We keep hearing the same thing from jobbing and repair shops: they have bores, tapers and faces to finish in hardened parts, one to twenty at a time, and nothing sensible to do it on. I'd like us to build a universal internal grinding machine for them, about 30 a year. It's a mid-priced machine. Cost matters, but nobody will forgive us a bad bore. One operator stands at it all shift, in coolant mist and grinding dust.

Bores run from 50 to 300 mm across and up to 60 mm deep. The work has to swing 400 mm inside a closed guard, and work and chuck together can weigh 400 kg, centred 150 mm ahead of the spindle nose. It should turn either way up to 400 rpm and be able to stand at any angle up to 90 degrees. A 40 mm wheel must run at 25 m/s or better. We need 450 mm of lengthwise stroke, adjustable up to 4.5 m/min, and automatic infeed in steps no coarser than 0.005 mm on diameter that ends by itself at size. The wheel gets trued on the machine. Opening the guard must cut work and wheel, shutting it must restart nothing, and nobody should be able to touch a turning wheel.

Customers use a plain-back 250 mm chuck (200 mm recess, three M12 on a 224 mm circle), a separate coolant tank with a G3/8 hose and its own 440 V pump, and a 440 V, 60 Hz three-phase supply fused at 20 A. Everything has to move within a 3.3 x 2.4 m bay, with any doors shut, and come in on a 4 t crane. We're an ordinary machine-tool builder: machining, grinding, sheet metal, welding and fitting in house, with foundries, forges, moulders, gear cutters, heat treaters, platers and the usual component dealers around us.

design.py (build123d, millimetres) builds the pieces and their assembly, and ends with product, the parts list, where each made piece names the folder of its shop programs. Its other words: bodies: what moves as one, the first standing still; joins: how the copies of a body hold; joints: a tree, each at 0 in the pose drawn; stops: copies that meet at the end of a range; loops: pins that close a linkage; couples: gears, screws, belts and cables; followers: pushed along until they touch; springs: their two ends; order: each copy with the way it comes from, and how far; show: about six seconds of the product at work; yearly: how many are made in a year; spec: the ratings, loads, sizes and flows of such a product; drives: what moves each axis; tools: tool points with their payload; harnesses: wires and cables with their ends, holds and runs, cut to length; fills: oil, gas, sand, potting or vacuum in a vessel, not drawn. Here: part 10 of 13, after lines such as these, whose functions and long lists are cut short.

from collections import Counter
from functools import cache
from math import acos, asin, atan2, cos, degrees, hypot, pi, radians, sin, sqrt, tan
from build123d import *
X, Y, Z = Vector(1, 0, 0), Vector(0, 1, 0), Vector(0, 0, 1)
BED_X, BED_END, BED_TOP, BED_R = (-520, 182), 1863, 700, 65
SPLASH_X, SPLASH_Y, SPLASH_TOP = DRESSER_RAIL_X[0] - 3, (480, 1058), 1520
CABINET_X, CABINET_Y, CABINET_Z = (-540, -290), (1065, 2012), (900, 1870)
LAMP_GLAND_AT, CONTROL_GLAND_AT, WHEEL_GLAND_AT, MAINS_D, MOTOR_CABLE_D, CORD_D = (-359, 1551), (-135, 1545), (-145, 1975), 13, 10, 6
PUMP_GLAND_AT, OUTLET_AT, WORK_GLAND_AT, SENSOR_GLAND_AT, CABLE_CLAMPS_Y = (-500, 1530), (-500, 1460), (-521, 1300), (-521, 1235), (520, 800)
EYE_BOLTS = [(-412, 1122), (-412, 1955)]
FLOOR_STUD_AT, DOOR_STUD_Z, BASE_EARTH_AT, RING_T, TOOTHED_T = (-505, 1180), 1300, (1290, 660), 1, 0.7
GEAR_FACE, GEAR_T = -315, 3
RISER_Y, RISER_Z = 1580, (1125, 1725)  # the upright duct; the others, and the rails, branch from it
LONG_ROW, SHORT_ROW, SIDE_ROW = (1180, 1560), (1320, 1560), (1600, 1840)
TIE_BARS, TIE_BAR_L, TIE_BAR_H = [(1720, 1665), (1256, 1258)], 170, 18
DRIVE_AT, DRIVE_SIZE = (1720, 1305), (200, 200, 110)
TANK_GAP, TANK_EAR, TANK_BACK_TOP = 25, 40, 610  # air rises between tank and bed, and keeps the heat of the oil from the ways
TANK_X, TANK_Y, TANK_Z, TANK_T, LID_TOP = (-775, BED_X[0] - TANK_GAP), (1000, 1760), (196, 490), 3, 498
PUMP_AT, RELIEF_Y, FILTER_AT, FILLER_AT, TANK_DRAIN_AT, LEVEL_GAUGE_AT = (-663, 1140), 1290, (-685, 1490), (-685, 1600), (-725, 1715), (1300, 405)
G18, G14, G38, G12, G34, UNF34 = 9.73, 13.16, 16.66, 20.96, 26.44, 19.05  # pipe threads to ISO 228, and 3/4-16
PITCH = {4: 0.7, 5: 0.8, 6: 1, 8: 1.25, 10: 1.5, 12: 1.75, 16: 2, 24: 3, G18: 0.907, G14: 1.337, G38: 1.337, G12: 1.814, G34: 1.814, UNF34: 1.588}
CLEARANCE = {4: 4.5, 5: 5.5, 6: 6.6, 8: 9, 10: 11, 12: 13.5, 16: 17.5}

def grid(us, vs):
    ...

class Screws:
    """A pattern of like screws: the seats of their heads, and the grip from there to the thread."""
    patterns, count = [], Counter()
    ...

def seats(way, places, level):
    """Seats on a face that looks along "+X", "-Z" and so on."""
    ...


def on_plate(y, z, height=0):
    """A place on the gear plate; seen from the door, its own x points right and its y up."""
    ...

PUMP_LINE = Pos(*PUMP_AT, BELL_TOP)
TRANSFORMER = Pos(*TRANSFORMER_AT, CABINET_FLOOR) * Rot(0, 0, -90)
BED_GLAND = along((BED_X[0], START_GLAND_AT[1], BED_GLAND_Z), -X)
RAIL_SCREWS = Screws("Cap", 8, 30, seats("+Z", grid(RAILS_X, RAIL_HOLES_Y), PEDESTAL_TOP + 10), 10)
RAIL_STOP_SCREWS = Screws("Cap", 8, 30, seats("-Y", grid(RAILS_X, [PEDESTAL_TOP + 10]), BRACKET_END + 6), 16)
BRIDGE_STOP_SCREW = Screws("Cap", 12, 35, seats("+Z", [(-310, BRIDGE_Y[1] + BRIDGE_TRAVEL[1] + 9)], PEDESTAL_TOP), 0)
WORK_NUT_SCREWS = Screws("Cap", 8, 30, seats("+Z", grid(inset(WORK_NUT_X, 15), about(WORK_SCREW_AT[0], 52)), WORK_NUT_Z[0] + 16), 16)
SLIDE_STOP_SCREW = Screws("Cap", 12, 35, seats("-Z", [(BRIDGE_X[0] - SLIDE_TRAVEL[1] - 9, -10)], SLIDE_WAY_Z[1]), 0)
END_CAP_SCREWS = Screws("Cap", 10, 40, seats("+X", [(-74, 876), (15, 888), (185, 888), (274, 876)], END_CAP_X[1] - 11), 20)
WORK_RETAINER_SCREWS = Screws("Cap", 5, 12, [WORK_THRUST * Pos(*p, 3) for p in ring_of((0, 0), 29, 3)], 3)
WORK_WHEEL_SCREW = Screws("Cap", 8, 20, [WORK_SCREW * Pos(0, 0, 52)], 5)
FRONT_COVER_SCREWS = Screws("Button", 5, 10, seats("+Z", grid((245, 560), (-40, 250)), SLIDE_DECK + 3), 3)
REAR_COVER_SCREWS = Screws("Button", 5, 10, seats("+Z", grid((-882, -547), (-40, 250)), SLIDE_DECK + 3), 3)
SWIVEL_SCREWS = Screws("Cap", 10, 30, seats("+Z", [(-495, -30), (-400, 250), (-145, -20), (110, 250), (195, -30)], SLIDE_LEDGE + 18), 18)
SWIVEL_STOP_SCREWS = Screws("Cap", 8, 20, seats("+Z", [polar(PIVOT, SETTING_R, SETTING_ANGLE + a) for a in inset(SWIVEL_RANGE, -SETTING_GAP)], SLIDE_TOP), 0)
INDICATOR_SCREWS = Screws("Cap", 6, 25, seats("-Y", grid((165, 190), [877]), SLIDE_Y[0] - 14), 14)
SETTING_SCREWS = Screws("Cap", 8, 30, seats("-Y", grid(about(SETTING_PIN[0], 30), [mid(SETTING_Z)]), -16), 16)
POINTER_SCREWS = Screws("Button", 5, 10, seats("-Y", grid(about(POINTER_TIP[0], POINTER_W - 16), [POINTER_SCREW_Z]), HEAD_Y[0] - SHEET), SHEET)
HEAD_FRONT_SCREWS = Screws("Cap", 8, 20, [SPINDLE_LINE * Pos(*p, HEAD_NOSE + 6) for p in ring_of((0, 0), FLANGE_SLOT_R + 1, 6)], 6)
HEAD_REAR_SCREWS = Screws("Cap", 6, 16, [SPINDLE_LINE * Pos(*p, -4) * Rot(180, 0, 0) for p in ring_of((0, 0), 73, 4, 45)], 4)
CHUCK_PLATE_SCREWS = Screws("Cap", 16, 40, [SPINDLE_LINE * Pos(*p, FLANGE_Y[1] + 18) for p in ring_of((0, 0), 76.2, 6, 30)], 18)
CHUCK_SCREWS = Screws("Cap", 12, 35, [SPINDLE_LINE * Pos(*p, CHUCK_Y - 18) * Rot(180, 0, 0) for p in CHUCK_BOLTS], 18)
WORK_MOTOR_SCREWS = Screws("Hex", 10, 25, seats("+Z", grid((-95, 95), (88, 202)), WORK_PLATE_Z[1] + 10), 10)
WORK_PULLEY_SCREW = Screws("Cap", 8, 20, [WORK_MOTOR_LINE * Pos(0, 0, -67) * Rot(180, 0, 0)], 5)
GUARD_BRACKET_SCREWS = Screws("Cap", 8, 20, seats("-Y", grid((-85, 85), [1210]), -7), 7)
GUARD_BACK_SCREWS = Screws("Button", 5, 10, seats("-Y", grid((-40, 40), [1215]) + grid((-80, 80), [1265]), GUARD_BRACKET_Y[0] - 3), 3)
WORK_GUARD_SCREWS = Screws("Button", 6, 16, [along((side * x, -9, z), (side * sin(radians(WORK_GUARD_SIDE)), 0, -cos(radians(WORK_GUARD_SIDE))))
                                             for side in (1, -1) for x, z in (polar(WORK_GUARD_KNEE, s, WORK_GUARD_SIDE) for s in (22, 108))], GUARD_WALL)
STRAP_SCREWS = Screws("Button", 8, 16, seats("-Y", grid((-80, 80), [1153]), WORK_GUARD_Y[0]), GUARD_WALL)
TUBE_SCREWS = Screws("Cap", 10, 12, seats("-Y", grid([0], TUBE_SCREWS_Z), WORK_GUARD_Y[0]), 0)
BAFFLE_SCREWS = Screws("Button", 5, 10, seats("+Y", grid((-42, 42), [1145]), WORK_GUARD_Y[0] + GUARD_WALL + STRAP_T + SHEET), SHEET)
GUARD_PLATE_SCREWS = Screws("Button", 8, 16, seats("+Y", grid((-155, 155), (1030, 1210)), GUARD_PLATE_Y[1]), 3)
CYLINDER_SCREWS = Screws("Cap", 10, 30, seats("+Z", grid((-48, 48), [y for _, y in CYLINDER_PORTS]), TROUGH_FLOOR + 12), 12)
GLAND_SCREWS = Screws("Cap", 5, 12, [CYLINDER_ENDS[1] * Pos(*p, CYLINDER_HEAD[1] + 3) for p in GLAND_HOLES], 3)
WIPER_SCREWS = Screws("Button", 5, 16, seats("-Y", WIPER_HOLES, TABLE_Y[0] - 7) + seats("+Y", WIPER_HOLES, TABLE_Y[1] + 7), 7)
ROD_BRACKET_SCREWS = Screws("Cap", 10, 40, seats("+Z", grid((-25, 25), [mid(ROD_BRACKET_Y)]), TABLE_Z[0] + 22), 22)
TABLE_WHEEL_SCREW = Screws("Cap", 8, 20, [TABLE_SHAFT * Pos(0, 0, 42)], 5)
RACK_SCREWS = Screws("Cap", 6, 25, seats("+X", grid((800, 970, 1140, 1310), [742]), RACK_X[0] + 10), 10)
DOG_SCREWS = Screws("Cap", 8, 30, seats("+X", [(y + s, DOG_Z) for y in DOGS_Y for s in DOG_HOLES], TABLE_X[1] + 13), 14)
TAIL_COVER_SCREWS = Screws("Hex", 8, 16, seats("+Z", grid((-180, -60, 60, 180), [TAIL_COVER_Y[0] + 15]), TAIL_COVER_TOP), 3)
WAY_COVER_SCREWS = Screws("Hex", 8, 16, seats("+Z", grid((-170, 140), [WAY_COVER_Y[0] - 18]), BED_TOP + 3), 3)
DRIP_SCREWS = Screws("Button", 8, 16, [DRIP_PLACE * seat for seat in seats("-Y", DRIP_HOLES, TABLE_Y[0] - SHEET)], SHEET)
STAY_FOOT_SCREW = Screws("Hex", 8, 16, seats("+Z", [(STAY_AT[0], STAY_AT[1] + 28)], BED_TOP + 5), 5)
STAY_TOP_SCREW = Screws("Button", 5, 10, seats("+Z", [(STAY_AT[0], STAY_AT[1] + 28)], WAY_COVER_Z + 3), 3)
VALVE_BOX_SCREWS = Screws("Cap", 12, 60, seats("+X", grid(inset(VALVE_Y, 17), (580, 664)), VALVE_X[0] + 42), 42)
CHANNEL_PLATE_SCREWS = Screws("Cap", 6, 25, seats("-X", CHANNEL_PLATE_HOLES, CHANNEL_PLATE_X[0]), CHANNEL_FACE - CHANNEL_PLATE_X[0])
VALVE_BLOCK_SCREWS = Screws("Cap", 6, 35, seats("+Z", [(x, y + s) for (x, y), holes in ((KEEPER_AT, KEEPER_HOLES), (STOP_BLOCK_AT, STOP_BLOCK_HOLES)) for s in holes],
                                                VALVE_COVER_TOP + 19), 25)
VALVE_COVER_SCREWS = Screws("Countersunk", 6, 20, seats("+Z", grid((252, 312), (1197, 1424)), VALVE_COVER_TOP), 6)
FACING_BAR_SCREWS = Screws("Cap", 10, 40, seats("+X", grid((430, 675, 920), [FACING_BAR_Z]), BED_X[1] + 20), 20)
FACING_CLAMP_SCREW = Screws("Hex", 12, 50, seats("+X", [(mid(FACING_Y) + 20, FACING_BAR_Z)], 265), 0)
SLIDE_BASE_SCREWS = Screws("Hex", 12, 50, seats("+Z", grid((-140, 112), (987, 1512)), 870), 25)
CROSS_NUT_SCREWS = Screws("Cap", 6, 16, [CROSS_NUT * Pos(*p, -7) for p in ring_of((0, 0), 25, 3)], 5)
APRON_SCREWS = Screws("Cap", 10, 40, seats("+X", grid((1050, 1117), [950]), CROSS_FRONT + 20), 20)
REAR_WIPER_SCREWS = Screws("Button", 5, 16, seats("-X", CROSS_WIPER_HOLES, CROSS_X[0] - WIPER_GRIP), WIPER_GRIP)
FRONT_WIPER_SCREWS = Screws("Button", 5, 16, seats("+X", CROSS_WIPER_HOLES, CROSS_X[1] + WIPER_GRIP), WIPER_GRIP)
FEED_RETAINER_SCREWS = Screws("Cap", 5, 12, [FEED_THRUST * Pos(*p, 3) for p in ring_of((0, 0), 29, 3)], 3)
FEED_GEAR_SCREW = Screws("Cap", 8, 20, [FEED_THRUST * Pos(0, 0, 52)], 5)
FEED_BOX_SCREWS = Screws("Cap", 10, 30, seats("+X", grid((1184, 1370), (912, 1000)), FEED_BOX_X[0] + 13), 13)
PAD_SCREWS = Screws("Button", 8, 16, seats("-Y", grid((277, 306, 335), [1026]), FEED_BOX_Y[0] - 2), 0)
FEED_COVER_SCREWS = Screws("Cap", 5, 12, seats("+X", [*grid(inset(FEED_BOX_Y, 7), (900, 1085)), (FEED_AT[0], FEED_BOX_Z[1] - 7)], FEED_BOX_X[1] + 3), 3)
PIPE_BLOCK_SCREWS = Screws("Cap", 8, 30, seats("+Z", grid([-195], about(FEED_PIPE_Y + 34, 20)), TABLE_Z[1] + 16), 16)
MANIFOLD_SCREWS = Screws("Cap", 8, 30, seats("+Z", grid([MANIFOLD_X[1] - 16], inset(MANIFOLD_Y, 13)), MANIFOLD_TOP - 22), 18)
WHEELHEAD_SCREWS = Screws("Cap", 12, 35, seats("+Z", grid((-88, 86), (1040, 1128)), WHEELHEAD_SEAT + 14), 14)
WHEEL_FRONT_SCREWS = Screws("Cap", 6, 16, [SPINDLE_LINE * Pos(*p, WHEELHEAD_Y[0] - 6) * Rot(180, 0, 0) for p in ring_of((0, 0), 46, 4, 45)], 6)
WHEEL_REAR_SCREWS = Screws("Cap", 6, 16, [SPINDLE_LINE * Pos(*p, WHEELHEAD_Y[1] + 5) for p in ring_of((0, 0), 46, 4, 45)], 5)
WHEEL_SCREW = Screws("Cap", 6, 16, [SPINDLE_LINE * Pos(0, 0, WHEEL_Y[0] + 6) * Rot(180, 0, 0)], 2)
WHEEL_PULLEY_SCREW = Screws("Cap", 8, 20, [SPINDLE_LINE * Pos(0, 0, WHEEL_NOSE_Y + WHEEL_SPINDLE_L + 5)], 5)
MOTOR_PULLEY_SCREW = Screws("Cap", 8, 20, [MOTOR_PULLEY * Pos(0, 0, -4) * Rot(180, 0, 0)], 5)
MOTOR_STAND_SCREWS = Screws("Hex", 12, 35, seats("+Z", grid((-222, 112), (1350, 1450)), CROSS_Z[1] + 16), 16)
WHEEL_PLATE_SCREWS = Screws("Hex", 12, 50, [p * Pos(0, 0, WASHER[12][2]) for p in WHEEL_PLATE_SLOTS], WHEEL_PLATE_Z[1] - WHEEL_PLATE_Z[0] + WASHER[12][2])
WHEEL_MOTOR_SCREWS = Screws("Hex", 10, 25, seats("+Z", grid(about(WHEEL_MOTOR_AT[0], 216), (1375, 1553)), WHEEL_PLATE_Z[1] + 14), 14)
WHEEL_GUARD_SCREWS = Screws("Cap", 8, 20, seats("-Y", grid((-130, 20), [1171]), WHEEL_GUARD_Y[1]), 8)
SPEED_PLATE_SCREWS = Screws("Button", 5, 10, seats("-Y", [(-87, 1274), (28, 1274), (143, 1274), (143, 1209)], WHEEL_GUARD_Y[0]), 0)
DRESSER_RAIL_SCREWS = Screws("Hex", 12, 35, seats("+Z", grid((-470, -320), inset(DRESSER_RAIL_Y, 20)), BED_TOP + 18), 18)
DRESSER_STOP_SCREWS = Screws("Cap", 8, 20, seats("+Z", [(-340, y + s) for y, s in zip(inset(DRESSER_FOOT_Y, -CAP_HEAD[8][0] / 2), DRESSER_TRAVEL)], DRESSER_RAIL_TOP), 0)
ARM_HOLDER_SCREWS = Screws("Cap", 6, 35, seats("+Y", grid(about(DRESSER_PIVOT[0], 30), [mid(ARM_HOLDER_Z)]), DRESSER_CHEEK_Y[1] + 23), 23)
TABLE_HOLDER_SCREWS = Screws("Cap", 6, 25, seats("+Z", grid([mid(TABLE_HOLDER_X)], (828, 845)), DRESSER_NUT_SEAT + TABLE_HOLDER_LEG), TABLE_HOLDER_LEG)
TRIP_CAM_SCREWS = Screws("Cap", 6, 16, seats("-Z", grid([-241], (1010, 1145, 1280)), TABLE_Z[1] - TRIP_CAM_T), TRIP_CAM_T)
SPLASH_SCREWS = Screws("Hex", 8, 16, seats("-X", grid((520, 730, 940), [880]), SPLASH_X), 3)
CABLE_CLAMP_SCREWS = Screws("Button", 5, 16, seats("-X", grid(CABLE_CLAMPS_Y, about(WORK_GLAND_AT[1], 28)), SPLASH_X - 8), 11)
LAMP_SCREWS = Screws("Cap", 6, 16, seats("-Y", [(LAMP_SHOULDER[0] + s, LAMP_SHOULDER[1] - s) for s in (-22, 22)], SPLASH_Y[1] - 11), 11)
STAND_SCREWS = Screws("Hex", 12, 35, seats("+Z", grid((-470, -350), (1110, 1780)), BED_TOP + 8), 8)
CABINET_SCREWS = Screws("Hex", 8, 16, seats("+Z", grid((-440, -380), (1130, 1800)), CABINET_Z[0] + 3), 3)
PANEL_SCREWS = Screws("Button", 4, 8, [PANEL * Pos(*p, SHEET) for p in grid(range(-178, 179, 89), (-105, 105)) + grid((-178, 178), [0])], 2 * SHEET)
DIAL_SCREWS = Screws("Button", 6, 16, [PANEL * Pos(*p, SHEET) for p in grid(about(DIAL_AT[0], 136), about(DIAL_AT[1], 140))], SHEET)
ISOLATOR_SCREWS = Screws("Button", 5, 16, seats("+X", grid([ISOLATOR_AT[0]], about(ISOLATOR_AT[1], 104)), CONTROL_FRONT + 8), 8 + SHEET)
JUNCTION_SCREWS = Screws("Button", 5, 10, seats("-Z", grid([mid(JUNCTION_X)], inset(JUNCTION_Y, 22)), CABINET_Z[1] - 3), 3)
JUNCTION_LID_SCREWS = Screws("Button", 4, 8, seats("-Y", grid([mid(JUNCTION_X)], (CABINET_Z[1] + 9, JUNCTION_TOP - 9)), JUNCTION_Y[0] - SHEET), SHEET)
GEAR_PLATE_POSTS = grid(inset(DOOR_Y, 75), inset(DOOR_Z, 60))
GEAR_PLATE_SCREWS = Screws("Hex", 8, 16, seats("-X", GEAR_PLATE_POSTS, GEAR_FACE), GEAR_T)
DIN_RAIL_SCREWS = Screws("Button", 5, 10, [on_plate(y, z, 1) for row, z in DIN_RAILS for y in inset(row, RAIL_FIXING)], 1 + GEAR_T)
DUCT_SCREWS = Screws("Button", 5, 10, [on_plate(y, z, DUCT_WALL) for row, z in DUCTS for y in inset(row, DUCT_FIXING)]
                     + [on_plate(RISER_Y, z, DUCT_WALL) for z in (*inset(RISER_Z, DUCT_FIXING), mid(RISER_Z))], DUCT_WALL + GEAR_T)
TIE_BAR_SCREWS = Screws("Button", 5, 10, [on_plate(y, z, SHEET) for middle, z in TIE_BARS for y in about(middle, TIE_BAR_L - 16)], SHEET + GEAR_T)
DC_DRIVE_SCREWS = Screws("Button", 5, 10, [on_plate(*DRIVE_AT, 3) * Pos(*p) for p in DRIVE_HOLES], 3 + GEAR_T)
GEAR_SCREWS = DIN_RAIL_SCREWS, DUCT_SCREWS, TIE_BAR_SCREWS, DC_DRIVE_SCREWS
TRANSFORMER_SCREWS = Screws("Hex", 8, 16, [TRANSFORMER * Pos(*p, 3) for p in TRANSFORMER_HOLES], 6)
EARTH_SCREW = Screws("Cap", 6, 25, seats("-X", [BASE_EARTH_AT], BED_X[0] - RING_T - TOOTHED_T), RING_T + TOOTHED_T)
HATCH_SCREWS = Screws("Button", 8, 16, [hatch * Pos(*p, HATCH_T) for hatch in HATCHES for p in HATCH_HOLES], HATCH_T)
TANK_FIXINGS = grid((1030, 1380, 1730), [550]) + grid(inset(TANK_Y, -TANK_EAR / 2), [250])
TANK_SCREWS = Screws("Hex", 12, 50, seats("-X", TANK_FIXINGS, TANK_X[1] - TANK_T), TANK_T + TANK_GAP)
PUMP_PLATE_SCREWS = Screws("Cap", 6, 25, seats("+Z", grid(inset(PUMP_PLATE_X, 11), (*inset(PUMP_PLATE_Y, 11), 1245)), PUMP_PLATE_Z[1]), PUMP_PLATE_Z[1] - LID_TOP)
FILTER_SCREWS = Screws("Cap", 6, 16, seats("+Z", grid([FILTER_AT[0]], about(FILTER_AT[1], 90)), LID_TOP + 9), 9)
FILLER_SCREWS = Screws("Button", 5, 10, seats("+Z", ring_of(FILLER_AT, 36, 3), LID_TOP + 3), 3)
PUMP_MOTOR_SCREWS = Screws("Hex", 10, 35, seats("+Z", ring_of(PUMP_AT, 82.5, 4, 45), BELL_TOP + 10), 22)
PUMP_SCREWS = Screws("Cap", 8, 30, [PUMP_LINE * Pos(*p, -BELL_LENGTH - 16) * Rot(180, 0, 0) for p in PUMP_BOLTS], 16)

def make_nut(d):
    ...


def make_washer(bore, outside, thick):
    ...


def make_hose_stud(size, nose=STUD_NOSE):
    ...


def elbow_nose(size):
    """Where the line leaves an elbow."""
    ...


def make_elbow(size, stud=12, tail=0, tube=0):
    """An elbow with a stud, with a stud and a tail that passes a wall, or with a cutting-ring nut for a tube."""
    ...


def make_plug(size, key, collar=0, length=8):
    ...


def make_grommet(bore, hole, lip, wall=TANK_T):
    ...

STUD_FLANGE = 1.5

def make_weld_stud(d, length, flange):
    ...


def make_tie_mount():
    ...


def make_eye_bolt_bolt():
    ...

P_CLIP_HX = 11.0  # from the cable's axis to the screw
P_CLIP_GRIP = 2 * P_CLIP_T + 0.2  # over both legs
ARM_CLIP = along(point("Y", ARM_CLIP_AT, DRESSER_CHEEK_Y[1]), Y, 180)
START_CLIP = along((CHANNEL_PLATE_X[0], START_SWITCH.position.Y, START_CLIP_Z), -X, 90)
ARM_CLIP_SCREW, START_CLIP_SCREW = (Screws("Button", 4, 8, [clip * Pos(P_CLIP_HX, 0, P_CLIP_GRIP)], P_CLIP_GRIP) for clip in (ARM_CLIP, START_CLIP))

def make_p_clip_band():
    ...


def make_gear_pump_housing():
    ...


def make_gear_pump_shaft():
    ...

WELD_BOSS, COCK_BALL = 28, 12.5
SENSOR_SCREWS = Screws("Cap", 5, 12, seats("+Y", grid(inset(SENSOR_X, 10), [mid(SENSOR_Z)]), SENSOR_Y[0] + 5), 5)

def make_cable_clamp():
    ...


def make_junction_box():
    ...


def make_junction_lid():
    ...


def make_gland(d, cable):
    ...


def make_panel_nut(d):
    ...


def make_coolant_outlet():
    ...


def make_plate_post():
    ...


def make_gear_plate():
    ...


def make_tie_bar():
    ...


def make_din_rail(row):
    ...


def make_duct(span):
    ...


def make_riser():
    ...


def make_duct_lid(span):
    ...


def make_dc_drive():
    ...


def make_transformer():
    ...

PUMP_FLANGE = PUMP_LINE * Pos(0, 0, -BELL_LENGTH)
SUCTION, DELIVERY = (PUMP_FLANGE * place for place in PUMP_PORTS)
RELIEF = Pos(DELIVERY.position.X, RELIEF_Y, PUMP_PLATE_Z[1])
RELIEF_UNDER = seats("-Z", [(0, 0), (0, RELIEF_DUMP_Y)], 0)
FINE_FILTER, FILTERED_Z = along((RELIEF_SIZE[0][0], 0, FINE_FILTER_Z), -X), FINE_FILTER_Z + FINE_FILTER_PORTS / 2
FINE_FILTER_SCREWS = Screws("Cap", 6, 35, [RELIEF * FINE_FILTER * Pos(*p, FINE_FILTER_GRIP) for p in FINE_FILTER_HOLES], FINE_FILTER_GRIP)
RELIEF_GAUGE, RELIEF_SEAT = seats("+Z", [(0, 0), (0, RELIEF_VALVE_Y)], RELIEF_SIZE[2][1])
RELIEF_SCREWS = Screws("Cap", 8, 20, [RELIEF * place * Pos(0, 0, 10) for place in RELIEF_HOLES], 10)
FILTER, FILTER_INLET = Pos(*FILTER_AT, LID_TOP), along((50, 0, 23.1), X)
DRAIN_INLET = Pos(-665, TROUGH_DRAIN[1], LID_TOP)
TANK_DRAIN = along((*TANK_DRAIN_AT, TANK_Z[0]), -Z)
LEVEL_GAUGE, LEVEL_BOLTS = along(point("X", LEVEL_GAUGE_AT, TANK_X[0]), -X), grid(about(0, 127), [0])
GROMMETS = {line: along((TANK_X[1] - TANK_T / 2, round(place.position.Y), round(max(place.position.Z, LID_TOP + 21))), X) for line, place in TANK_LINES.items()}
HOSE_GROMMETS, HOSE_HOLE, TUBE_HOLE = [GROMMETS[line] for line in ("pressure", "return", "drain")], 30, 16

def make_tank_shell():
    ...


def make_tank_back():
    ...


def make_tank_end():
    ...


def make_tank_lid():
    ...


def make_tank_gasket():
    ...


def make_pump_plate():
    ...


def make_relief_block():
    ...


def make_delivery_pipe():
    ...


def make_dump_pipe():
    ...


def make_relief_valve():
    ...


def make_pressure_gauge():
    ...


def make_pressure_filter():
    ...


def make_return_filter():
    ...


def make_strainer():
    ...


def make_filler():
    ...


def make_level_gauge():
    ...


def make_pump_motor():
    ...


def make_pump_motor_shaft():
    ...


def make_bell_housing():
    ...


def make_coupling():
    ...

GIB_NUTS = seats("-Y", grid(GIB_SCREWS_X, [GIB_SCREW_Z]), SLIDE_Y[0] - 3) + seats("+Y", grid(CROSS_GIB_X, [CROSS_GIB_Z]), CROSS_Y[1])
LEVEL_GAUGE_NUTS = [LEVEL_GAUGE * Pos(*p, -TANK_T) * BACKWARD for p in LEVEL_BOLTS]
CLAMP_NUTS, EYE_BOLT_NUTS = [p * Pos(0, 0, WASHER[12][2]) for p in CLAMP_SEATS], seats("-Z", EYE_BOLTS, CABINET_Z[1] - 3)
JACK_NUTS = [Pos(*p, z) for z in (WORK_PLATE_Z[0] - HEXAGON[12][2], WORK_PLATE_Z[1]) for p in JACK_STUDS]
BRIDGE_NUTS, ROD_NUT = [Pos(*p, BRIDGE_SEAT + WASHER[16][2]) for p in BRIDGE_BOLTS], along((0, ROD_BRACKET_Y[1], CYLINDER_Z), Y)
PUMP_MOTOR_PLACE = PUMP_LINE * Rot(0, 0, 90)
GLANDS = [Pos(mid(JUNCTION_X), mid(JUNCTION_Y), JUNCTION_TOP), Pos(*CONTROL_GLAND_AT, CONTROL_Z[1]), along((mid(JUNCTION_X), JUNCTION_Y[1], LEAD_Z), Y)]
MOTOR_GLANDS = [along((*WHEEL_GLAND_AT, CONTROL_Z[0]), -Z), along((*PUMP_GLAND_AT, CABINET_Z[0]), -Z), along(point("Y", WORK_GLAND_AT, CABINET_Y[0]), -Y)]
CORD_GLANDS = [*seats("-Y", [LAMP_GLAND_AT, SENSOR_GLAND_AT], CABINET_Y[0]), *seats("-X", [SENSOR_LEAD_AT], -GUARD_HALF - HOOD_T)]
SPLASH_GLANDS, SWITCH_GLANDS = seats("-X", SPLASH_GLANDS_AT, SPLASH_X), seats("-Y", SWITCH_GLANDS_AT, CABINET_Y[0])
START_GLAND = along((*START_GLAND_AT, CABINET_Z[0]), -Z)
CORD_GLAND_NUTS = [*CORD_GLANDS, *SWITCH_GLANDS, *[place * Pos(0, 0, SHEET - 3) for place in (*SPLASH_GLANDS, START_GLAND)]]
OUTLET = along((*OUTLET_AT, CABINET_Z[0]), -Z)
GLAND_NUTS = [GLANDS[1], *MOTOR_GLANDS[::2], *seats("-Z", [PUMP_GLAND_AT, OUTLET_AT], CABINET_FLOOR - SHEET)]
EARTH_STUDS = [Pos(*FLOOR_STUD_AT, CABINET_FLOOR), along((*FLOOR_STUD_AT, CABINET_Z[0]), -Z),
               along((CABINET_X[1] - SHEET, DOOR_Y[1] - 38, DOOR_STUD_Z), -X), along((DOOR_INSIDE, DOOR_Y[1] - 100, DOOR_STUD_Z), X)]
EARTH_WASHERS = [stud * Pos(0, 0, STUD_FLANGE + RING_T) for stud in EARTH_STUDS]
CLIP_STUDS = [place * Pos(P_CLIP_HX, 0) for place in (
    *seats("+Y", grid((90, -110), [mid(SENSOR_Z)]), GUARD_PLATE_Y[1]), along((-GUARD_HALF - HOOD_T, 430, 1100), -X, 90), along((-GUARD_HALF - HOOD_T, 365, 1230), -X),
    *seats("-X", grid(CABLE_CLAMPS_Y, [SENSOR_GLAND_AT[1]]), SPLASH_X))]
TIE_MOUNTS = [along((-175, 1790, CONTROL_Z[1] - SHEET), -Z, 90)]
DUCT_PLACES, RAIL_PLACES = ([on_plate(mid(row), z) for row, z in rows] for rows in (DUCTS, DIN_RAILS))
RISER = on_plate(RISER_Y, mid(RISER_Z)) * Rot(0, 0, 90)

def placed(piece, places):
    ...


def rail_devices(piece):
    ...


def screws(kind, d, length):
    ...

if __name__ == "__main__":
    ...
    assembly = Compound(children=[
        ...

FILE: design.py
        Location() * make_junction_box(),  # Junction box-1
        Location() * make_junction_lid(),  # Junction lid-1
        *placed(make_gland(20, MAINS_D), GLANDS),  # Gland
        *placed(make_gland(20, MOTOR_CABLE_D), MOTOR_GLANDS),  # Motor gland
        OUTLET * make_coolant_outlet(),  # Coolant outlet-1
        *placed(make_panel_nut(20), GLAND_NUTS),  # Gland nut
        *placed(make_cable_clamp(), seats("-X", grid(CABLE_CLAMPS_Y, [WORK_GLAND_AT[1]]), SPLASH_X)),  # Cable clamp
        *placed(make_gland(16, CORD_D), [*CORD_GLANDS, *SWITCH_GLANDS, *SPLASH_GLANDS, START_GLAND, BED_GLAND]),  # Cord gland
        *placed(make_panel_nut(16), CORD_GLAND_NUTS),  # Cord gland nut
        *placed(make_weld_stud(4, 12, 11), CLIP_STUDS),  # Clip stud
        *placed(make_p_clip_band(), [p * Pos(-P_CLIP_HX, 0, STUD_FLANGE) for p in CLIP_STUDS] + [ARM_CLIP, START_CLIP]),  # P-clip
        *placed(make_nut(4), [p * Pos(0, 0, STUD_FLANGE + P_CLIP_GRIP) for p in CLIP_STUDS]),  # Clip nut
        *placed(make_weld_stud(6, 16, 14), EARTH_STUDS),  # Earth stud
        *placed(make_washer(6.4, 11, TOOTHED_T), [*EARTH_WASHERS, EARTH_SCREW.seats[0] * Pos(0, 0, -TOOTHED_T)]),  # Earth washer
        *placed(make_nut(6), [p * Pos(0, 0, TOOTHED_T) for p in EARTH_WASHERS]),  # Earth nut
        *placed(make_tie_mount(), TIE_MOUNTS),  # Tie mount
        *placed(make_eye_bolt_bolt(), [Pos(*p, CABINET_Z[1]) * Rot(0, 0, 90) for p in EYE_BOLTS]),  # Eye bolt
        *placed(make_plate_post(), seats("+X", GEAR_PLATE_POSTS, GEAR_FACE + GEAR_T)),  # Plate post
        Location() * make_gear_plate(),  # Gear plate-1
        *placed(make_tie_bar(), [on_plate(*at) for at in TIE_BARS]),  # Tie bar
        *placed(make_din_rail(LONG_ROW), RAIL_PLACES[:3]),  # DIN rail
        *placed(make_din_rail(SHORT_ROW), RAIL_PLACES[3:]),  # Short DIN rail
        *placed(make_duct(LONG_ROW), DUCT_PLACES[:3]),  # Duct
        *placed(make_duct_lid(LONG_ROW), DUCT_PLACES[:3]),  # Duct lid
        *placed(make_duct(SHORT_ROW), DUCT_PLACES[3:]),  # Short duct
        *placed(make_duct_lid(SHORT_ROW), DUCT_PLACES[3:]),  # Short duct lid
        RISER * make_riser(),  # Riser duct-1
        RISER * make_duct_lid(RISER_Z),  # Riser duct lid-1
        *rail_devices("Pump breaker"),  # Pump breaker
        *rail_devices("Wheel breaker"),  # Wheel breaker
        *rail_devices("Transformer breaker"),  # Transformer breaker
        *rail_devices("Drive breaker"),  # Drive breaker
        *rail_devices("Supply breaker"),  # Supply breaker
        *rail_devices("Contactor"),  # Contactor
        *rail_devices("Pump overload"),  # Pump overload
        *rail_devices("Wheel overload"),  # Wheel overload
        *rail_devices("Safety relay"),  # Safety relay
        *rail_devices("Control supply"),  # Control supply
        *rail_devices("Terminal block"),  # Terminal block
        *rail_devices("Panel terminals"),  # Panel terminals
        *rail_devices("Earth terminals"),  # Earth terminals
        *rail_devices("End clamp"),  # End clamp
        on_plate(*DRIVE_AT) * make_dc_drive(),  # DC drive-1
        TRANSFORMER * make_transformer(),  # Transformer-1
        Location() * make_tank_shell(),  # Tank shell-1

        *placed(make_tank_end(), [Pos(0, y, 0) for y in (TANK_Y[0] + 6, TANK_Y[1] - 9)]),  # Tank end
        Location() * make_tank_lid(),  # Tank lid-1
        Location() * make_tank_back(),  # Tank back-1
        *placed(make_washer(CLEARANCE[12], 30, TANK_GAP), seats("-X", TANK_FIXINGS, BED_X[0])),  # Tank spacer
        *placed(make_grommet(17, HOSE_HOLE, 35), HOSE_GROMMETS),  # Hose grommet
        GROMMETS["way oil"] * make_grommet(6, TUBE_HOLE, 19),  # Tube grommet-1
        TANK_DRAIN * Pos(0, 0, WELD_BOSS) * make_plug(G38, 8, 22),  # Drain plug-1
        LEVEL_GAUGE * make_level_gauge(),  # Level gauge-1
        Pos(*FILLER_AT, LID_TOP) * make_filler(),  # Filler-1
        FILTER * make_return_filter(),  # Return filter-1
        FILTER * FILTER_INLET * make_hose_stud(G12),  # Filter stud-1
        DRAIN_INLET * make_elbow(G12),  # Drain elbow-1
        Location() * make_tank_gasket(),  # Tank gasket-1
        Location() * make_pump_plate(),  # Pump plate-1
        SUCTION * make_elbow(G34),  # Suction elbow-1
        SUCTION * elbow_nose(G34) * make_strainer(),  # Strainer-1
        Pos(DELIVERY.position) * make_delivery_pipe(),  # Delivery pipe-1
        RELIEF * make_relief_block(),  # Relief block-1
        RELIEF * FINE_FILTER * make_pressure_filter(),  # Pressure filter-1
        RELIEF * RELIEF_SEAT * make_relief_valve(),  # Relief valve-1
        RELIEF * RELIEF_GAUGE * make_pressure_gauge(),  # Pressure gauge-1
        RELIEF * RELIEF_UNDER[1] * make_dump_pipe(),  # Dump pipe-1
        PUMP_MOTOR_PLACE * make_pump_motor(),  # Pump motor-1
        PUMP_LINE * make_pump_motor_shaft(),  # Pump motor shaft-1
        PUMP_LINE * make_bell_housing(),  # Bell housing-1
        PUMP_LINE * make_coupling(),  # Coupling-1
        PUMP_FLANGE * make_gear_pump_housing(),  # Pump-1
        PUMP_FLANGE * Rot(0, 0, -90) * make_gear_pump_shaft(),  # Pump shaft-1
        *placed(make_nut(10), GIB_NUTS + LEVEL_GAUGE_NUTS),  # Nut M10
        *placed(make_nut(12), CLAMP_NUTS + JACK_NUTS + EYE_BOLT_NUTS),  # Nut M12
        *placed(make_nut(16), BRIDGE_NUTS + [ROD_NUT]),  # Nut M16
        *screws("Button", 4, 8),  # Button screw M4x8
        *screws("Button", 5, 10),  # Button screw M5x10
        *screws("Button", 5, 16),  # Button screw M5x16
        *screws("Button", 6, 16),  # Button screw M6x16
        *screws("Button", 8, 16),  # Button screw M8x16
        *screws("Cap", 5, 12),  # Cap screw M5x12
        *screws("Cap", 6, 16),  # Cap screw M6x16
        *screws("Cap", 6, 25),  # Cap screw M6x25
        *screws("Cap", 6, 35),  # Cap screw M6x35
        *screws("Cap", 8, 20),  # Cap screw M8x20
        *screws("Cap", 8, 30),  # Cap screw M8x30
        *screws("Cap", 10, 12),  # Cap screw M10x12
        *screws("Cap", 10, 30),  # Cap screw M10x30
        *screws("Cap", 10, 40),  # Cap screw M10x40
        *screws("Cap", 12, 35),  # Cap screw M12x35
        *screws("Cap", 12, 60),  # Cap screw M12x60
        *screws("Cap", 16, 40),  # Cap screw M16x40
        *screws("Countersunk", 6, 20),  # Countersunk screw M6x20
        *screws("Hex", 8, 16),  # Hex screw M8x16
        *screws("Hex", 10, 25),  # Hex screw M10x25
        *screws("Hex", 10, 35),  # Hex screw M10x35
        *screws("Hex", 12, 35),  # Hex screw M12x35
        *screws("Hex", 12, 50),  # Hex screw M12x50
    ])


# The product

IRON, C45, ALLOY, MILD, TURNING = "cast iron GJL-300", "steel C45", "alloy steel 42CrMo4", "mild steel S235", "free-cutting steel 11SMnPb30"
SHEET_STEEL, PLATE, LIGHT_ALLOY, CAST_ALLOY = "steel DC01", "aluminium 5052-H32", "aluminium 6061-T6", "aluminium A356"
BEARING_STEEL, CASE_STEEL, SWITCHGEAR = "bearing steel 100Cr6", "case-hardening steel 16MnCr5", "PA6-GF30 V0"
GREY, RED, CREAM, PALE = "#8e9094 paint", "#d3261a paint", "#c4c4b8 paint", "light grey plastic"
STEEL, GROUND, BLACK, ZINC, RUBBER = "steel", "ground steel", "blackened steel", "zinc steel", "black rubber"
SCREW_STANDARDS = {"Cap": "ISO4762", "Hex": "ISO4017", "Button": "ISO7380", "Countersunk": "ISO10642"}

BEARING_7020 = "angular contact bearing 7020, 100 x 150 x 24, 15 deg, P4"
BEARING_7016 = "angular contact bearing 7016, 80 x 125 x 22, 15 deg, P4"
BEARING_7008 = "angular contact bearing 7008, 40 x 68 x 15, 15 deg, P4"
BEARING_7204 = "angular contact bearing 7204, 20 x 47 x 14, 40 deg"
WORK_MOTOR = "permanent-magnet DC foot motor, frame 182 with a shaft of 19, 1.1 kW, 3450 rpm, 180 V"
WHEEL_MOTOR = "three-phase foot motor, frame 215 with a shaft of 28, 3.7 kW, 3500 rpm, 440 V 60 Hz"
PUMP_MOTOR = "induction motor 80 B5, 0.37 kW, 1150 rpm, 440 V 60 Hz"
PUMP = "gear pump group 2, 14 cm3, European flange, ports G3/4 and G3/8, 250 bar"
COCK = "coolant cock G3/8, male to female, bore 8, wing handle, 15 bar"
BALL_PLUNGER = "sprung ball detent M16 x 24, ball 10, stroke 3.5, 50 to 110 N"
BALL_CATCH = "press-in sprung ball detent 8 x 16, ball 6, stroke 1.8, 30 to 45 N"
LIMIT_SWITCH = "single-hole limit switch M12 x 1, dome plunger, stroke 3, 8 N, contact set to NO or NC, 24 V 1 A, IP67, with lead"
CHUCK = "three-jaw chuck 250, rear mounting, recess 200, bore 76"
SMALL_HINGE, LARGE_HINGE = "weld-on bullet hinge 12 x 60, 30 kg a pair", "weld-on bullet hinge 16 x 80, 70 kg a pair"
LAMP = "machine lamp 24 V 50 W on a friction-jointed arm"
DOOR_LATCH = "lockable quarter-turn latch with T-handle, grip 47"
SELECTOR = "panel selector switch 22 mm, 3 positions, maintained, 2 NO"
START, STOP = "industrial push button 22 mm, momentary, flush, 1 NO", "industrial push button 22 mm, momentary, flush, 1 NC"
EMERGENCY = "emergency stop button 22 mm, mushroom 30, latching, pull to release, 1 NC"
PILOT = "pilot lamp 22 mm, 24 V 0.5 W"
SPEED_CONTROL = "panel rheostat 110 mm, 5 kohm, 270 degrees"
MAINS_GLAND, CORD_GLAND = "short cable gland M20 x 1.5, cable 13", "short cable gland M16 x 1.5, cable 6"
ISOLATOR = "lockable isolator switch 3-pole 32 A 600 V, with earth terminal"
JUNCTION_BOX = "junction box 90 x 120 x 138, IP54, with four terminals 6 mm2"


def made(name, material, finish):
    return {"folder": name.lower().replace(" ", "_"), "material": material, "finish": finish}


def bought(name, material, finish, grams, **more):
    return {"bought": name, "material": material, "finish": finish, "grams": grams, **more}


def some(piece, *numbers):
    return [f"{piece}-{n}" for n in numbers]


def every(piece, count):
    return some(piece, *range(1, count + 1))


def first(*pieces):
    return [f"{piece}-1" for piece in pieces]


def names(*patterns):
    return [name for pattern in patterns for name in pattern.names]


def thread(male, d, start, end, pitch=None, place=Location()):
    return {"male": male, "d": d, "pitch": pitch or PITCH[d], "from": (place * Pos(0, 0, start)).position, "to": (place * Pos(0, 0, end)).position}


def put(copies, way=Z, travel=150, **more):
    return {"put": [copies] if isinstance(copies, str) else copies, "from": way, "travel": travel, **more}


def led(copies, *moves):
    """A step whose way out is several straight moves."""
    return {"put": [copies] if isinstance(copies, str) else copies, "path": moves}


def way_of(place):
    return place.z_axis.direction


def fasten(*patterns, reach=2):
    """Steps that drive the screws of these patterns, those of one direction together."""
    steps = []
    for pattern in patterns:
        ways = {}
        for name, seat in zip(pattern.names, pattern.seats):
            ways.setdefault(tuple(round(v, 5) + 0 for v in way_of(seat)), []).append(name)
        steps += [put(copies, way, pattern.length + reach) for way, copies in ways.items()]
    return steps


def fasten_singly(pattern):
    """Screws under an overhang, each brought in from its own side."""
    return [put(name, way_of(seat), pattern.length + 2) for name, seat in zip(pattern.names, pattern.seats)]


def group(name, start, *steps):
    return {"group": name, "steps": [{"put": [start] if isinstance(start, str) else start}, *steps]}


def stretched(*rings):
    """O-rings are opened over their shaft and let into their grooves."""
    return {"put": list(rings), "in_place": "opened"}


def bearings(number, copies, way, travel):
    return [put([f"Outer ring {number}-{n}", f"Inner ring {number}-{n}"], way, travel) for n in copies]


def clips(copies, way):
    return [put(some(piece, *copies), way) for piece in ("P-clip", "Clip nut")]


def earth_point(n, *moves):
    return [led(f"Earth {part}-{n}", *moves) for part in ("stud", "washer", "nut")]


def joint(name, kind, on, moves, at, axis, span=None, **more):
    return {"name": name, "type": kind, "on": on, "moves": moves, "at": at, "axis": axis, **({"range": span} if span else {}), **more}


def stop(name, at, *between):
    return {"joint": name, "at": at, "between": between}


MADE = [
    (IRON, GREY, ["Base", "Bridge", "Work slide", "End cap", "Workhead", "Table", "Valve box", "Slide base", "Wheel slide", "Motor stand", "Dresser rail"]),
    (C45, BLACK, ["Levelling foot", "Seating rail", "Rail stop", "Head front cap", "Head rear cap", "Rack", "Dog nut", "Valve block", "Lever block",
        "Dog latch", "Stop block", "Wheel front cap", "Wheel rear cap", "Wheel pulley"]),
    ("bronze CuSn12", "bronze", ["Work nut", "Wheel nut", "Backlash nut", "Spool bush", "Feed bush"]),
    (C45, STEEL, ["Work gib", "Brake disc", "Pivot pin", "Work spacer", "Work motor pulley", "Wheel gib", "Feed gear", "Feed sleeve", "Dresser pin", "Dog", "Latch dog"]),
    (CASE_STEEL, STEEL, ["Feed pawl"]),
    (ALLOY, STEEL, ["Work screw", "Lock screw", "Table pinion", "Wheel screw", "Feed shaft", "Dog pin", "Latch pin", "Lever stop", "Facing plunger", "Feed valve", "Ratchet",
        "Setting bar"]),
    (ALLOY, GREY, ["Lock lever"]),
    (C45, GREY, ["Retainer"]),
    (SHEET_STEEL, GREY, ["Front slide cover", "Rear slide cover", "Guard plate", "Guard wall", "Hood top", "Hood front", "Hood end", "Hood rim", "Hood rib",
        "Tail cover", "Drip tray", "Way cover", "Splash guard", "Cabinet shell", "Cabinet back", "Cabinet floor", "Cabinet roof", "Cabinet door", "Control box", "Control floor",
        "Control roof", "Door collar", "Tank shell", "Tank back", "Tank end", "Guard back", "Hatch cover", "Index pointer"]),
    (SHEET_STEEL, "black paint", ["Pulley shroud", "Shroud end", "Guard baffle"]),
    (IRON, "cast iron", ["Swivel plate"]),
    (MILD, GREY, ["Indicator bracket", "Setting block", "Work motor plate", "Guard brace", "Hood handle", "Gauge rest", "Cover stay", "Main pipe", "Pilot pipe",
        "Facing bar", "Feed pipe", "Pipe block", "Way oil manifold", "Wheel motor plate", "Dresser arm", "Cabinet stand", "Stand gusset", "Plate post", "Tank lid",
        "Pump plate", "Weld boss", "Sensor pad", "Wheel guard plate"]),
    ("cast iron", STEEL, ["Handwheel", "Chuck plate", "Feed handwheel", "Piston"]),
    (TURNING, "chrome", ["Handle"]),
    (TURNING, BLACK, ["End washer", "Wide end washer"]),
    (PLATE, CREAM, ["Name plate", "Type plate", "Notice plate", "Control panel"]),
    (PLATE, GREY, ["Hood plate"]),
    (ALLOY, GROUND, ["Work spindle", "Reversing spool", "Reversing stem", "Throttle spool", "Wheel spindle", "Feed plunger"]),
    ("cast iron", BLACK, ["Work pulley", "Cylinder cap", "Cylinder head"]),
    (LIGHT_ALLOY, GREY, ["Guard bracket", "Tube strap"]),
    (CAST_ALLOY, GREY, ["Work belt guard", "Wheel belt guard"]),
    (MILD, BLACK, ["Rod bracket", "Valve cover", "Channel plate", "Relief block", "Gland plate", "Wiper plate", "Slide wiper plate",
        "Arm switch holder", "Table switch holder"]),
    (SHEET_STEEL, ZINC, ["Trip cam"]),
    (MILD, STEEL, ["Delivery pipe", "Dump pipe"]),
    ("structural steel S355", STEEL, ["Cylinder tube"]),
    (C45, "chrome", ["Piston rod"]),
    ("spring steel", STEEL, ["Pinion spring", "Backlash spring", "Feed spring", "Pawl spring", "Pawl shield"]),
    ("rubber NBR", RUBBER, ["Channel gasket", "Tank gasket"]),
    ("felt", "grey felt", ["Table wiper", "Slide wiper"]),
    ("brass C360", "brass", ["Slinger"]),
    (TURNING, STEEL, ["Valve lever", "Short lever", "Facing knob", "Feed hub knob", "Feed knob", "Guard post"]),
    ("cast iron", GREY, ["Pinion bush", "Facing stop", "Slide apron", "Feed box", "Dresser stand"]),
    (MILD, "#a8966e paint", ["Feed cover"]),
    (LIGHT_ALLOY, "aluminium", ["Feed dial", "Feed handle", "Wheel motor pulley"]),
    ("cast iron", RED, ["Wheelhead"]),
    (PLATE, "aluminium", ["Rating plate"]),
    (C45, GROUND, ["Inner spacer", "Outer spacer"]),
    (ALLOY, BLACK, ["Quill"]),
    ("galvanised steel DX51D", ZINC, ["Gear plate", "Tie bar"]),
]
PIECES = {
    **{name: made(name, material, finish) for material, finish, pieces in MADE for name in pieces},
    **{s.piece: {"bought": f"{SCREW_STANDARDS[s.kind]} M{s.d}x{s.length}", "finish": ZINC} for s in Screws.patterns},
    "Bridge T-bolt": bought("T-slot bolt DIN 787 M16 x 18 x 80", "steel", ZINC, 185),
    **{f"Nut M{d}": {"bought": f"ISO4032 M{d}", "finish": ZINC} for d in (10, 12, 16)},
    "Washer M16": {"bought": "ISO7089 M16", "finish": ZINC},
    "Gib screw": {"bought": "ISO4026 M10x70", "finish": ZINC},
    "Dial indicator": bought("dial indicator 58 mm, 0.01 x 10, offset post back", "steel", GREY, 180),
    "Outer ring 7204": bought(BEARING_7204, BEARING_STEEL, GROUND, 50),
    "Inner ring 7204": bought(BEARING_7204, BEARING_STEEL, GROUND, 61),
    "Lock nut M20": bought("precision lock nut M20 x 1, 32 x 10, radial screws", ALLOY, BLACK, 36),
    "Key 5": bought("parallel key DIN6885 A 5 x 5 x 20, steel C45", C45, STEEL, 3.7),
    "Clamp T-bolt": bought("T-slot bolt DIN 787 M12 x 14 x 63", "steel", ZINC, 80),
    "Washer M12": {"bought": "ISO7089 M12", "finish": ZINC},
    "Setting pin": {"bought": "ISO2338 12x50"},
    "Outer ring 7020": bought(BEARING_7020, BEARING_STEEL, GROUND, 585),
    "Inner ring 7020": bought(BEARING_7020, BEARING_STEEL, GROUND, 715),
    "Outer ring 7016": bought(BEARING_7016, BEARING_STEEL, GROUND, 387),
    "Inner ring 7016": bought(BEARING_7016, BEARING_STEEL, GROUND, 473),
    "Lock nut M80": bought("precision lock nut M80 x 2, 105 x 18, radial screws", ALLOY, BLACK, 483),
    "Lock nut M60": bought("precision lock nut M60 x 2, 80 x 16, radial screws", ALLOY, BLACK, 260),
    "Key 20": bought("parallel key DIN6885 A 20 x 12 x 40, steel C45", C45, STEEL, 67),
    "Work belt": bought("ribbed belt 12 PJ 1016", "rubber", RUBBER, 90),
    "Work motor": bought(WORK_MOTOR, "steel", GREY, 43400),
    "Work motor shaft": bought(WORK_MOTOR, "steel", STEEL, 620),
    "Key 6": bought("parallel key DIN6885 A 6 x 6 x 25, steel C45", C45, STEEL, 6.7),
    "Jack stud": {"bought": "ROD M12x100", "finish": ZINC},
    "Chuck body": bought(CHUCK, "cast iron", STEEL, 22200),
    "Chuck jaw": bought(CHUCK, "hardened steel", BLACK, 810),
    "Workpiece": bought("hardened bush 90 x 50 x 82", "steel", STEEL, 2670, prop=True),
    "Hood hinge pin": bought(SMALL_HINGE, MILD, GREY, 31.8),
    "Hood hinge socket": bought(SMALL_HINGE, MILD, GREY, 18.6),
    **{piece: {"bought": f"ORING {size}", "material": "rubber NBR"} for piece, size in (
        ("Tube seal", "54x2"), ("Piston seal", "44x3"), ("Journal seal", "30x2"), ("Pinion seal", "38x2"), ("Bush seal", "36x2"), ("Stem seal", "12x2"),
        ("Feed seal", "16x2"), ("Face seal", "7x2"))},
    "Plunger seal": bought("PTFE glide ring with NBR energiser, piston seal for a bore of 22, groove 17.1 x 2.2, 200 bar", "PTFE", "#6b5a3c plastic", 0.6, flexible=True),
    "Rod seal": bought("polyurethane U-ring for a rod of 25, groove 33 x 5.5, 100 bar", "rubber PU", "blue rubber", 2),
    "Tie rod": {"bought": "ROD M8x605"},
    "Tie nut": {"bought": "ISO4032 M8"},
    "Restrictor": bought("screw-in capillary restrictor M6, 10 cm3/min at 7 bar", "brass", "brass", 1.5),
    "Feed jet": bought("screw-in orifice M6, bore 1", "brass", "brass", 1.5),
    "Taper plug": bought("taper screw plug DIN906 R1/8, steel, hexagon socket 5", MILD, BLACK, 3.5),
    "Drain plug": bought("magnetic drain plug G3/8 with captive NBR seal", MILD, ZINC, 20),
    "Way oil elbow": bought("adjustable elbow G1/8 for a hose 6 x 4", "steel", ZINC, 28),
    "Bulkhead elbow": bought("screw-in bulkhead elbow G1/4, hose ends DN6", "steel", ZINC, 70),
    "Feed elbow": bought("cutting-ring elbow 10L to hose DN6", "steel", ZINC, 80),
    "Drain elbow": bought("adjustable elbow G1/2 to hose DN10", "steel", ZINC, 170),
    "Suction elbow": bought("adjustable elbow G3/4, male to male", "steel", ZINC, 340),
    "Hose stud": bought("hose adapter G3/8 with captive seal, to hose DN10", "steel", ZINC, 52),
    "Cylinder stud": bought("long hose adapter G3/8 with captive seal, to hose DN10", "steel", ZINC, 100),
    "Filter stud": bought("hose adapter G1/2 with captive seal, to hose DN10", "steel", ZINC, 68),
    "Pilot union": bought("cutting-ring union 10L to hose DN6", "steel", ZINC, 42),
    "Coolant hose": bought("ball-jointed coolant hose 1/2 inch, 500 long, stud G3/8, round nozzle 6", "POM", "#d9a521 plastic", 150),
    "Coolant cock": bought(COCK, "brass", "nickel", 68),
    "Cock handle": bought(COCK, "aluminium", "black paint", 7),
    "Hood sensor": bought("inductive safety sensor 40 x 26 x 12, 4 mm, 24 V, two outputs, IP67, with lead", "pa66", "black plastic", 40),
    "Detent": bought(BALL_PLUNGER, "mild steel", BLACK, 26),
    "Detent ball": bought(BALL_PLUNGER, "hardened steel", "hardened steel", 4.1),
    "Throttle catch": bought(BALL_CATCH, "stainless steel", STEEL, 4),
    "Catch ball": bought(BALL_CATCH, "hardened steel", "hardened steel", 0.9),
    "Limit switch": bought(LIMIT_SWITCH, "stainless steel", STEEL, 30),
    "Switch plunger": bought(LIMIT_SWITCH, "hardened steel", "hardened steel", 6),
    "Switch nut": bought("thin lock nut M12 x 1, 17 across flats", "brass", "nickel", 5),
    "Wave washer": bought("wave spring washer 17 x 29 x 0.3, 1.4 free, 60 N at 0.7", "spring steel", BLACK, 1, flexible=True),
    **{piece: bought(f"hardened dowel pin ISO 8734 {size}", BEARING_STEEL, GROUND, grams) for piece, size, grams in (
        ("Stop pin", "6 x 16", 3.5), ("Striker pin", "8 x 50", 20),
        ("Dowel", "8 x 24", 9.4), ("Cover dowel", "4 x 12", 1.2))},
    "Keeper pin": {"bought": "ISO2338 6x28"},
    "Set screw M6x12": {"bought": "ISO4026 M6x12"},
    "Oil nipple": bought("lubricating nipple M8, cone head, straight", "steel", ZINC, 4),
    "Clinch nut M4": {"bought": "CLINCH M4"},
    "Clinch nut M5": {"bought": "CLINCH M5"},
    "Clinch nut M6": {"bought": "CLINCH M6"},
    "Level gauge": bought("sight glass for oil, two hollow bolts M10 at 127", "aluminium and clear pa6", "black", 149),
    "Hose grommet": bought("slit grommet, bore 17, for a hole of 30 in 3 mm", "rubber NBR", RUBBER, 8),
    "Tube grommet": bought("slit grommet, bore 6, for a hole of 16 in 3 mm", "rubber NBR", RUBBER, 3),
    "Filler": bought("flanged filler breather 56, 40 micron, with basket", "steel", "chrome", 190),
    "Return filter": bought("tank-top return filter 30 L/min, G1/2, 10 micron", "aluminium and pa6", "aluminium", 450),
    "Pressure filter": bought("manifold-mounted pressure filter 20 L/min, 5 micron, 110 bar", "aluminium", "aluminium", 700),
    "Tank spacer": bought("insulating spacer 30 x 13.5 x 25, fabric laminate", "phenolic plastic", "#6b4a2c plastic", 19),
    "Strainer": bought("suction strainer G3/4, 125 micron, 25 L/min", "steel", ZINC, 220),
    "Relief valve": bought("cartridge valve size 8, relief, 3/4-16 UNF, 20 L/min", "steel", ZINC, 160),
    "Pressure gauge": bought("glycerine-filled manometer 62, 16 bar, stem G1/4", MILD, "black paint", 119),
    "Ball knob": bought("ball knob 32 mm, M10, black", "phenolic plastic", "polished black plastic", 21.6),
    "Hose loop": bought("hydraulic hose DN10, 480 long, swivel ends G3/8", "rubber NBR", RUBBER, 420),
    "Main fitting": bought("cutting-ring fitting 15L, G3/8", "steel", ZINC, 95),
    "Small fitting": bought("cutting-ring fitting 10L, G1/4", "steel", ZINC, 45),
    "Hose union": bought("cutting-ring union 15L to hose DN10", "steel", ZINC, 95),
    "Front seal": bought("rotary shaft seal 115 x 140 x 12, type A", "rubber NBR", RUBBER, 75),
    "Rear seal": bought("rotary shaft seal 90 x 110 x 8, type A", "rubber NBR", RUBBER, 38),
    "Sintered bush": bought("sintered bronze bush 16 x 22 x 16", "sintered bronze", "bronze", 19),
    "Circlip": bought("shaft circlip DIN 471 20 x 1.2, groove 19 x 1.3", "spring steel", BLACK, 1.3, flexible=True),
    "Plunger plug": bought("taper screw plug DIN906 R3/4, steel, hexagon socket 12", MILD, BLACK, 45),
    "Pawl screw": bought("shoulder screw 12 x 30, M10, ISO 7379, 12.9", ALLOY, BLACK, 51),
    "Pawl pin": bought("grooved pin with neck DIN 1469 C 4 x 20", "steel", STEEL, 1.9),
    "Anchor pin": bought("grooved pin with neck DIN 1469 C 4 x 40", "steel", STEEL, 3.9),
    "Oil cup": bought("oil cup with sprung lid, M8", "steel", STEEL, 14),
    "Hose nipple": bought("hose nipple M10 for an 8 mm oil hose", "steel", ZINC, 22),
    "Outer ring 7008": bought(BEARING_7008, BEARING_STEEL, GROUND, 86),
    "Inner ring 7008": bought(BEARING_7008, BEARING_STEEL, GROUND, 105),
    "Lock nut M40": bought("precision lock nut M40 x 1.5, 58 x 14, radial screws", ALLOY, BLACK, 143),
    "Grinding wheel": bought("vitrified grinding wheel type 5, 40 x 20 x 10, A60K, 35 m/s", "aluminium oxide", "#c9a9a0 paint", 48),
    "Wheel washer": bought("washer 6.4 x 16 x 1.6", "steel", BLACK, 2),
    "Key 8": bought("parallel key DIN6885 A 8 x 7 x 40, steel C45", C45, STEEL, 17),
    "Wheel belt": bought("endless flat belt 50 x 1.5 x 970", "rubber", RUBBER, 85),
    "Wheel motor": bought(WHEEL_MOTOR, "steel", GREY, 54400),
    "Wheel motor shaft": bought(WHEEL_MOTOR, "steel", STEEL, 1590),
    "Star knob": bought("star knob 40, M8, aluminium", "aluminium", "aluminium", 35),
    "Disc spring": bought("disc spring DIN 2093 A, 40 x 20.4 x 2.25, 6500 N", "spring steel 51CrV4", BLACK, 16),
    "Diamond": bought("single-point diamond dresser 1 carat, plain shank 10 x 50", "steel", STEEL, 29),
    "Lamp post": bought(LAMP, "steel", GREY, 900),
    "Lamp arm": bought(LAMP, "steel", GREY, 400),
    "Lamp head": bought(LAMP, "aluminium", "black paint", 700),
    "Door hinge pin": bought(LARGE_HINGE, MILD, GREY, 74.1),
    "Door hinge socket": bought(LARGE_HINGE, MILD, GREY, 45.3),
    "Latch body": bought(DOOR_LATCH, "zinc", "chrome", 60),
    "Latch nut": bought(DOOR_LATCH, "zinc", ZINC, 8),
    "Latch handle": bought(DOOR_LATCH, "zinc", "chrome", 160),
    "Latch cam": bought(DOOR_LATCH, "steel", ZINC, 26),
    "Selector": bought(SELECTOR, "pa6", "black plastic", 12),
    "Selector nut": bought(SELECTOR, "pa6", "grey plastic", 2.5),
    "Selector knob": bought(SELECTOR, "pa6", "black plastic", 7),
    "Selector contacts": bought(SELECTOR, "pa6", "grey plastic", 31),
    "Start button": bought(START, "pa66", "chrome", 12),
    "Start button nut": bought(START, "pa66", "grey plastic", 3),
    "Start button knob": bought(START, "pc", "green plastic", 2.5),
    "Start button contacts": bought(START, "pa66", "grey plastic", 19),
    "Emergency stop": bought(EMERGENCY, "pa66", "yellow plastic", 12),
    "Emergency stop knob": bought(EMERGENCY, "pc", "red plastic", 10),
    "Emergency stop contacts": bought(EMERGENCY, "pa66", "grey plastic", 22),
    "Stop button": bought(STOP, "pa66", "chrome", 12),

    "Stop button nut": bought(STOP, "pa66", "grey plastic", 3),
    "Stop button knob": bought(STOP, "pc", "red plastic", 2.5),
    "Stop button contacts": bought(STOP, "pa66", "grey plastic", 19),
    "Pilot lamp": bought(PILOT, "pa66", "white plastic", 15),
    "Pilot lamp holder": bought(PILOT, "pa66", "grey plastic", 20),
    "Speed control": bought(SPEED_CONTROL, "steel", ZINC, 900),
    "Speed spindle": bought(SPEED_CONTROL, "steel", STEEL, 40),
    "Speed dial": bought("skirted control knob 112, for a flatted shaft of 10", "phenolic plastic", "black plastic", 240),
    "Isolator": bought(ISOLATOR, "steel", GREY, 600),
    "Isolator handle": bought(ISOLATOR, "zinc", GREY, 200),
    "Junction box": bought(JUNCTION_BOX, "steel", GREY, 1200),
    "Junction lid": bought(JUNCTION_BOX, "steel", GREY, 190),
    "Gland": bought(MAINS_GLAND, "brass", "nickel", 55),
    "Motor gland": bought("short cable gland M20 x 1.5, cable 10", "brass", "nickel", 65),
    "Gland nut": bought("gland lock nut M20 x 1.5", "brass", "nickel", 7),
    "Cable clamp": bought("cable clamp block for a cable of 10", "pa66", "black plastic", 26),
    "Cord gland": bought(CORD_GLAND, "brass", "nickel", 45),
    "Cord gland nut": bought("gland lock nut M16 x 1.5", "brass", "nickel", 6),
    "Coolant outlet": bought("panel socket 3-pole and earth, 16 A 500 V, M20 x 1.5, IP67", "pa66", "black plastic", 30),
    "Clip stud": bought("large-flange weld stud M4 x 12, flange 11, copper plated", MILD, "copper", 2),
    "P-clip": bought("nylon P-clip 6 mm, 10 wide, M4, black", "pa6", "black plastic", 0.65, flexible=True),
    "Clip nut": {"bought": "ISO4032 M4"},
    "Earth stud": bought("large-flange earthing weld stud M6 x 16, flange 14, copper plated", MILD, "copper", 4.5),
    "Earth washer": bought("toothed lock washer DIN 6798 A 6.4", "spring steel", ZINC, 0.4),
    "Earth nut": {"bought": "ISO4032 M6"},
    "Tie mount": bought("self-adhesive cable tie mount 40 x 40", "pa66", "white plastic", 4),
    "Door seal": bought("self-adhesive EPDM sponge strip 20 x 6, 3.2 m", "EPDM foam", RUBBER, 60),
    "Edge strip": bought("grommet strip for 2 mm sheet, 1 m", "rubber EPDM", RUBBER, 30),
    "Eye bolt": bought("eye bolt DIN580 M12, 340 kg, steel C15E, zinc-plated", "forged steel C15E", ZINC, 163),
    "DIN rail": bought("top-hat rail 35 x 7.5, 380 long", "steel", ZINC, 135),
    "Short DIN rail": bought("top-hat rail 35 x 7.5, 240 long", "steel", ZINC, 85),
    **{piece + part: bought(f"{kind} 40 x 80, {span[1] - span[0]} long", "PVC", "grey plastic", round(grams * (span[1] - span[0])))
       for piece, span in (("Duct", LONG_ROW), ("Short duct", SHORT_ROW), ("Riser duct", RISER_Z))
       for part, kind, grams in (("", "slotted wiring duct", 0.3), (" lid", "snap-on lid of a wiring duct", 0.11))},
    "Pump breaker": bought("circuit breaker 3-pole D2 480 V", SWITCHGEAR, PALE, 204),
    "Wheel breaker": bought("circuit breaker 3-pole D10 480 V", SWITCHGEAR, PALE, 204),
    "Transformer breaker": bought("circuit breaker 2-pole D10 480 V", SWITCHGEAR, PALE, 136),
    "Drive breaker": bought("circuit breaker 1-pole C13 230 V", SWITCHGEAR, PALE, 68),
    "Supply breaker": bought("circuit breaker 1-pole C4 230 V", SWITCHGEAR, PALE, 68),
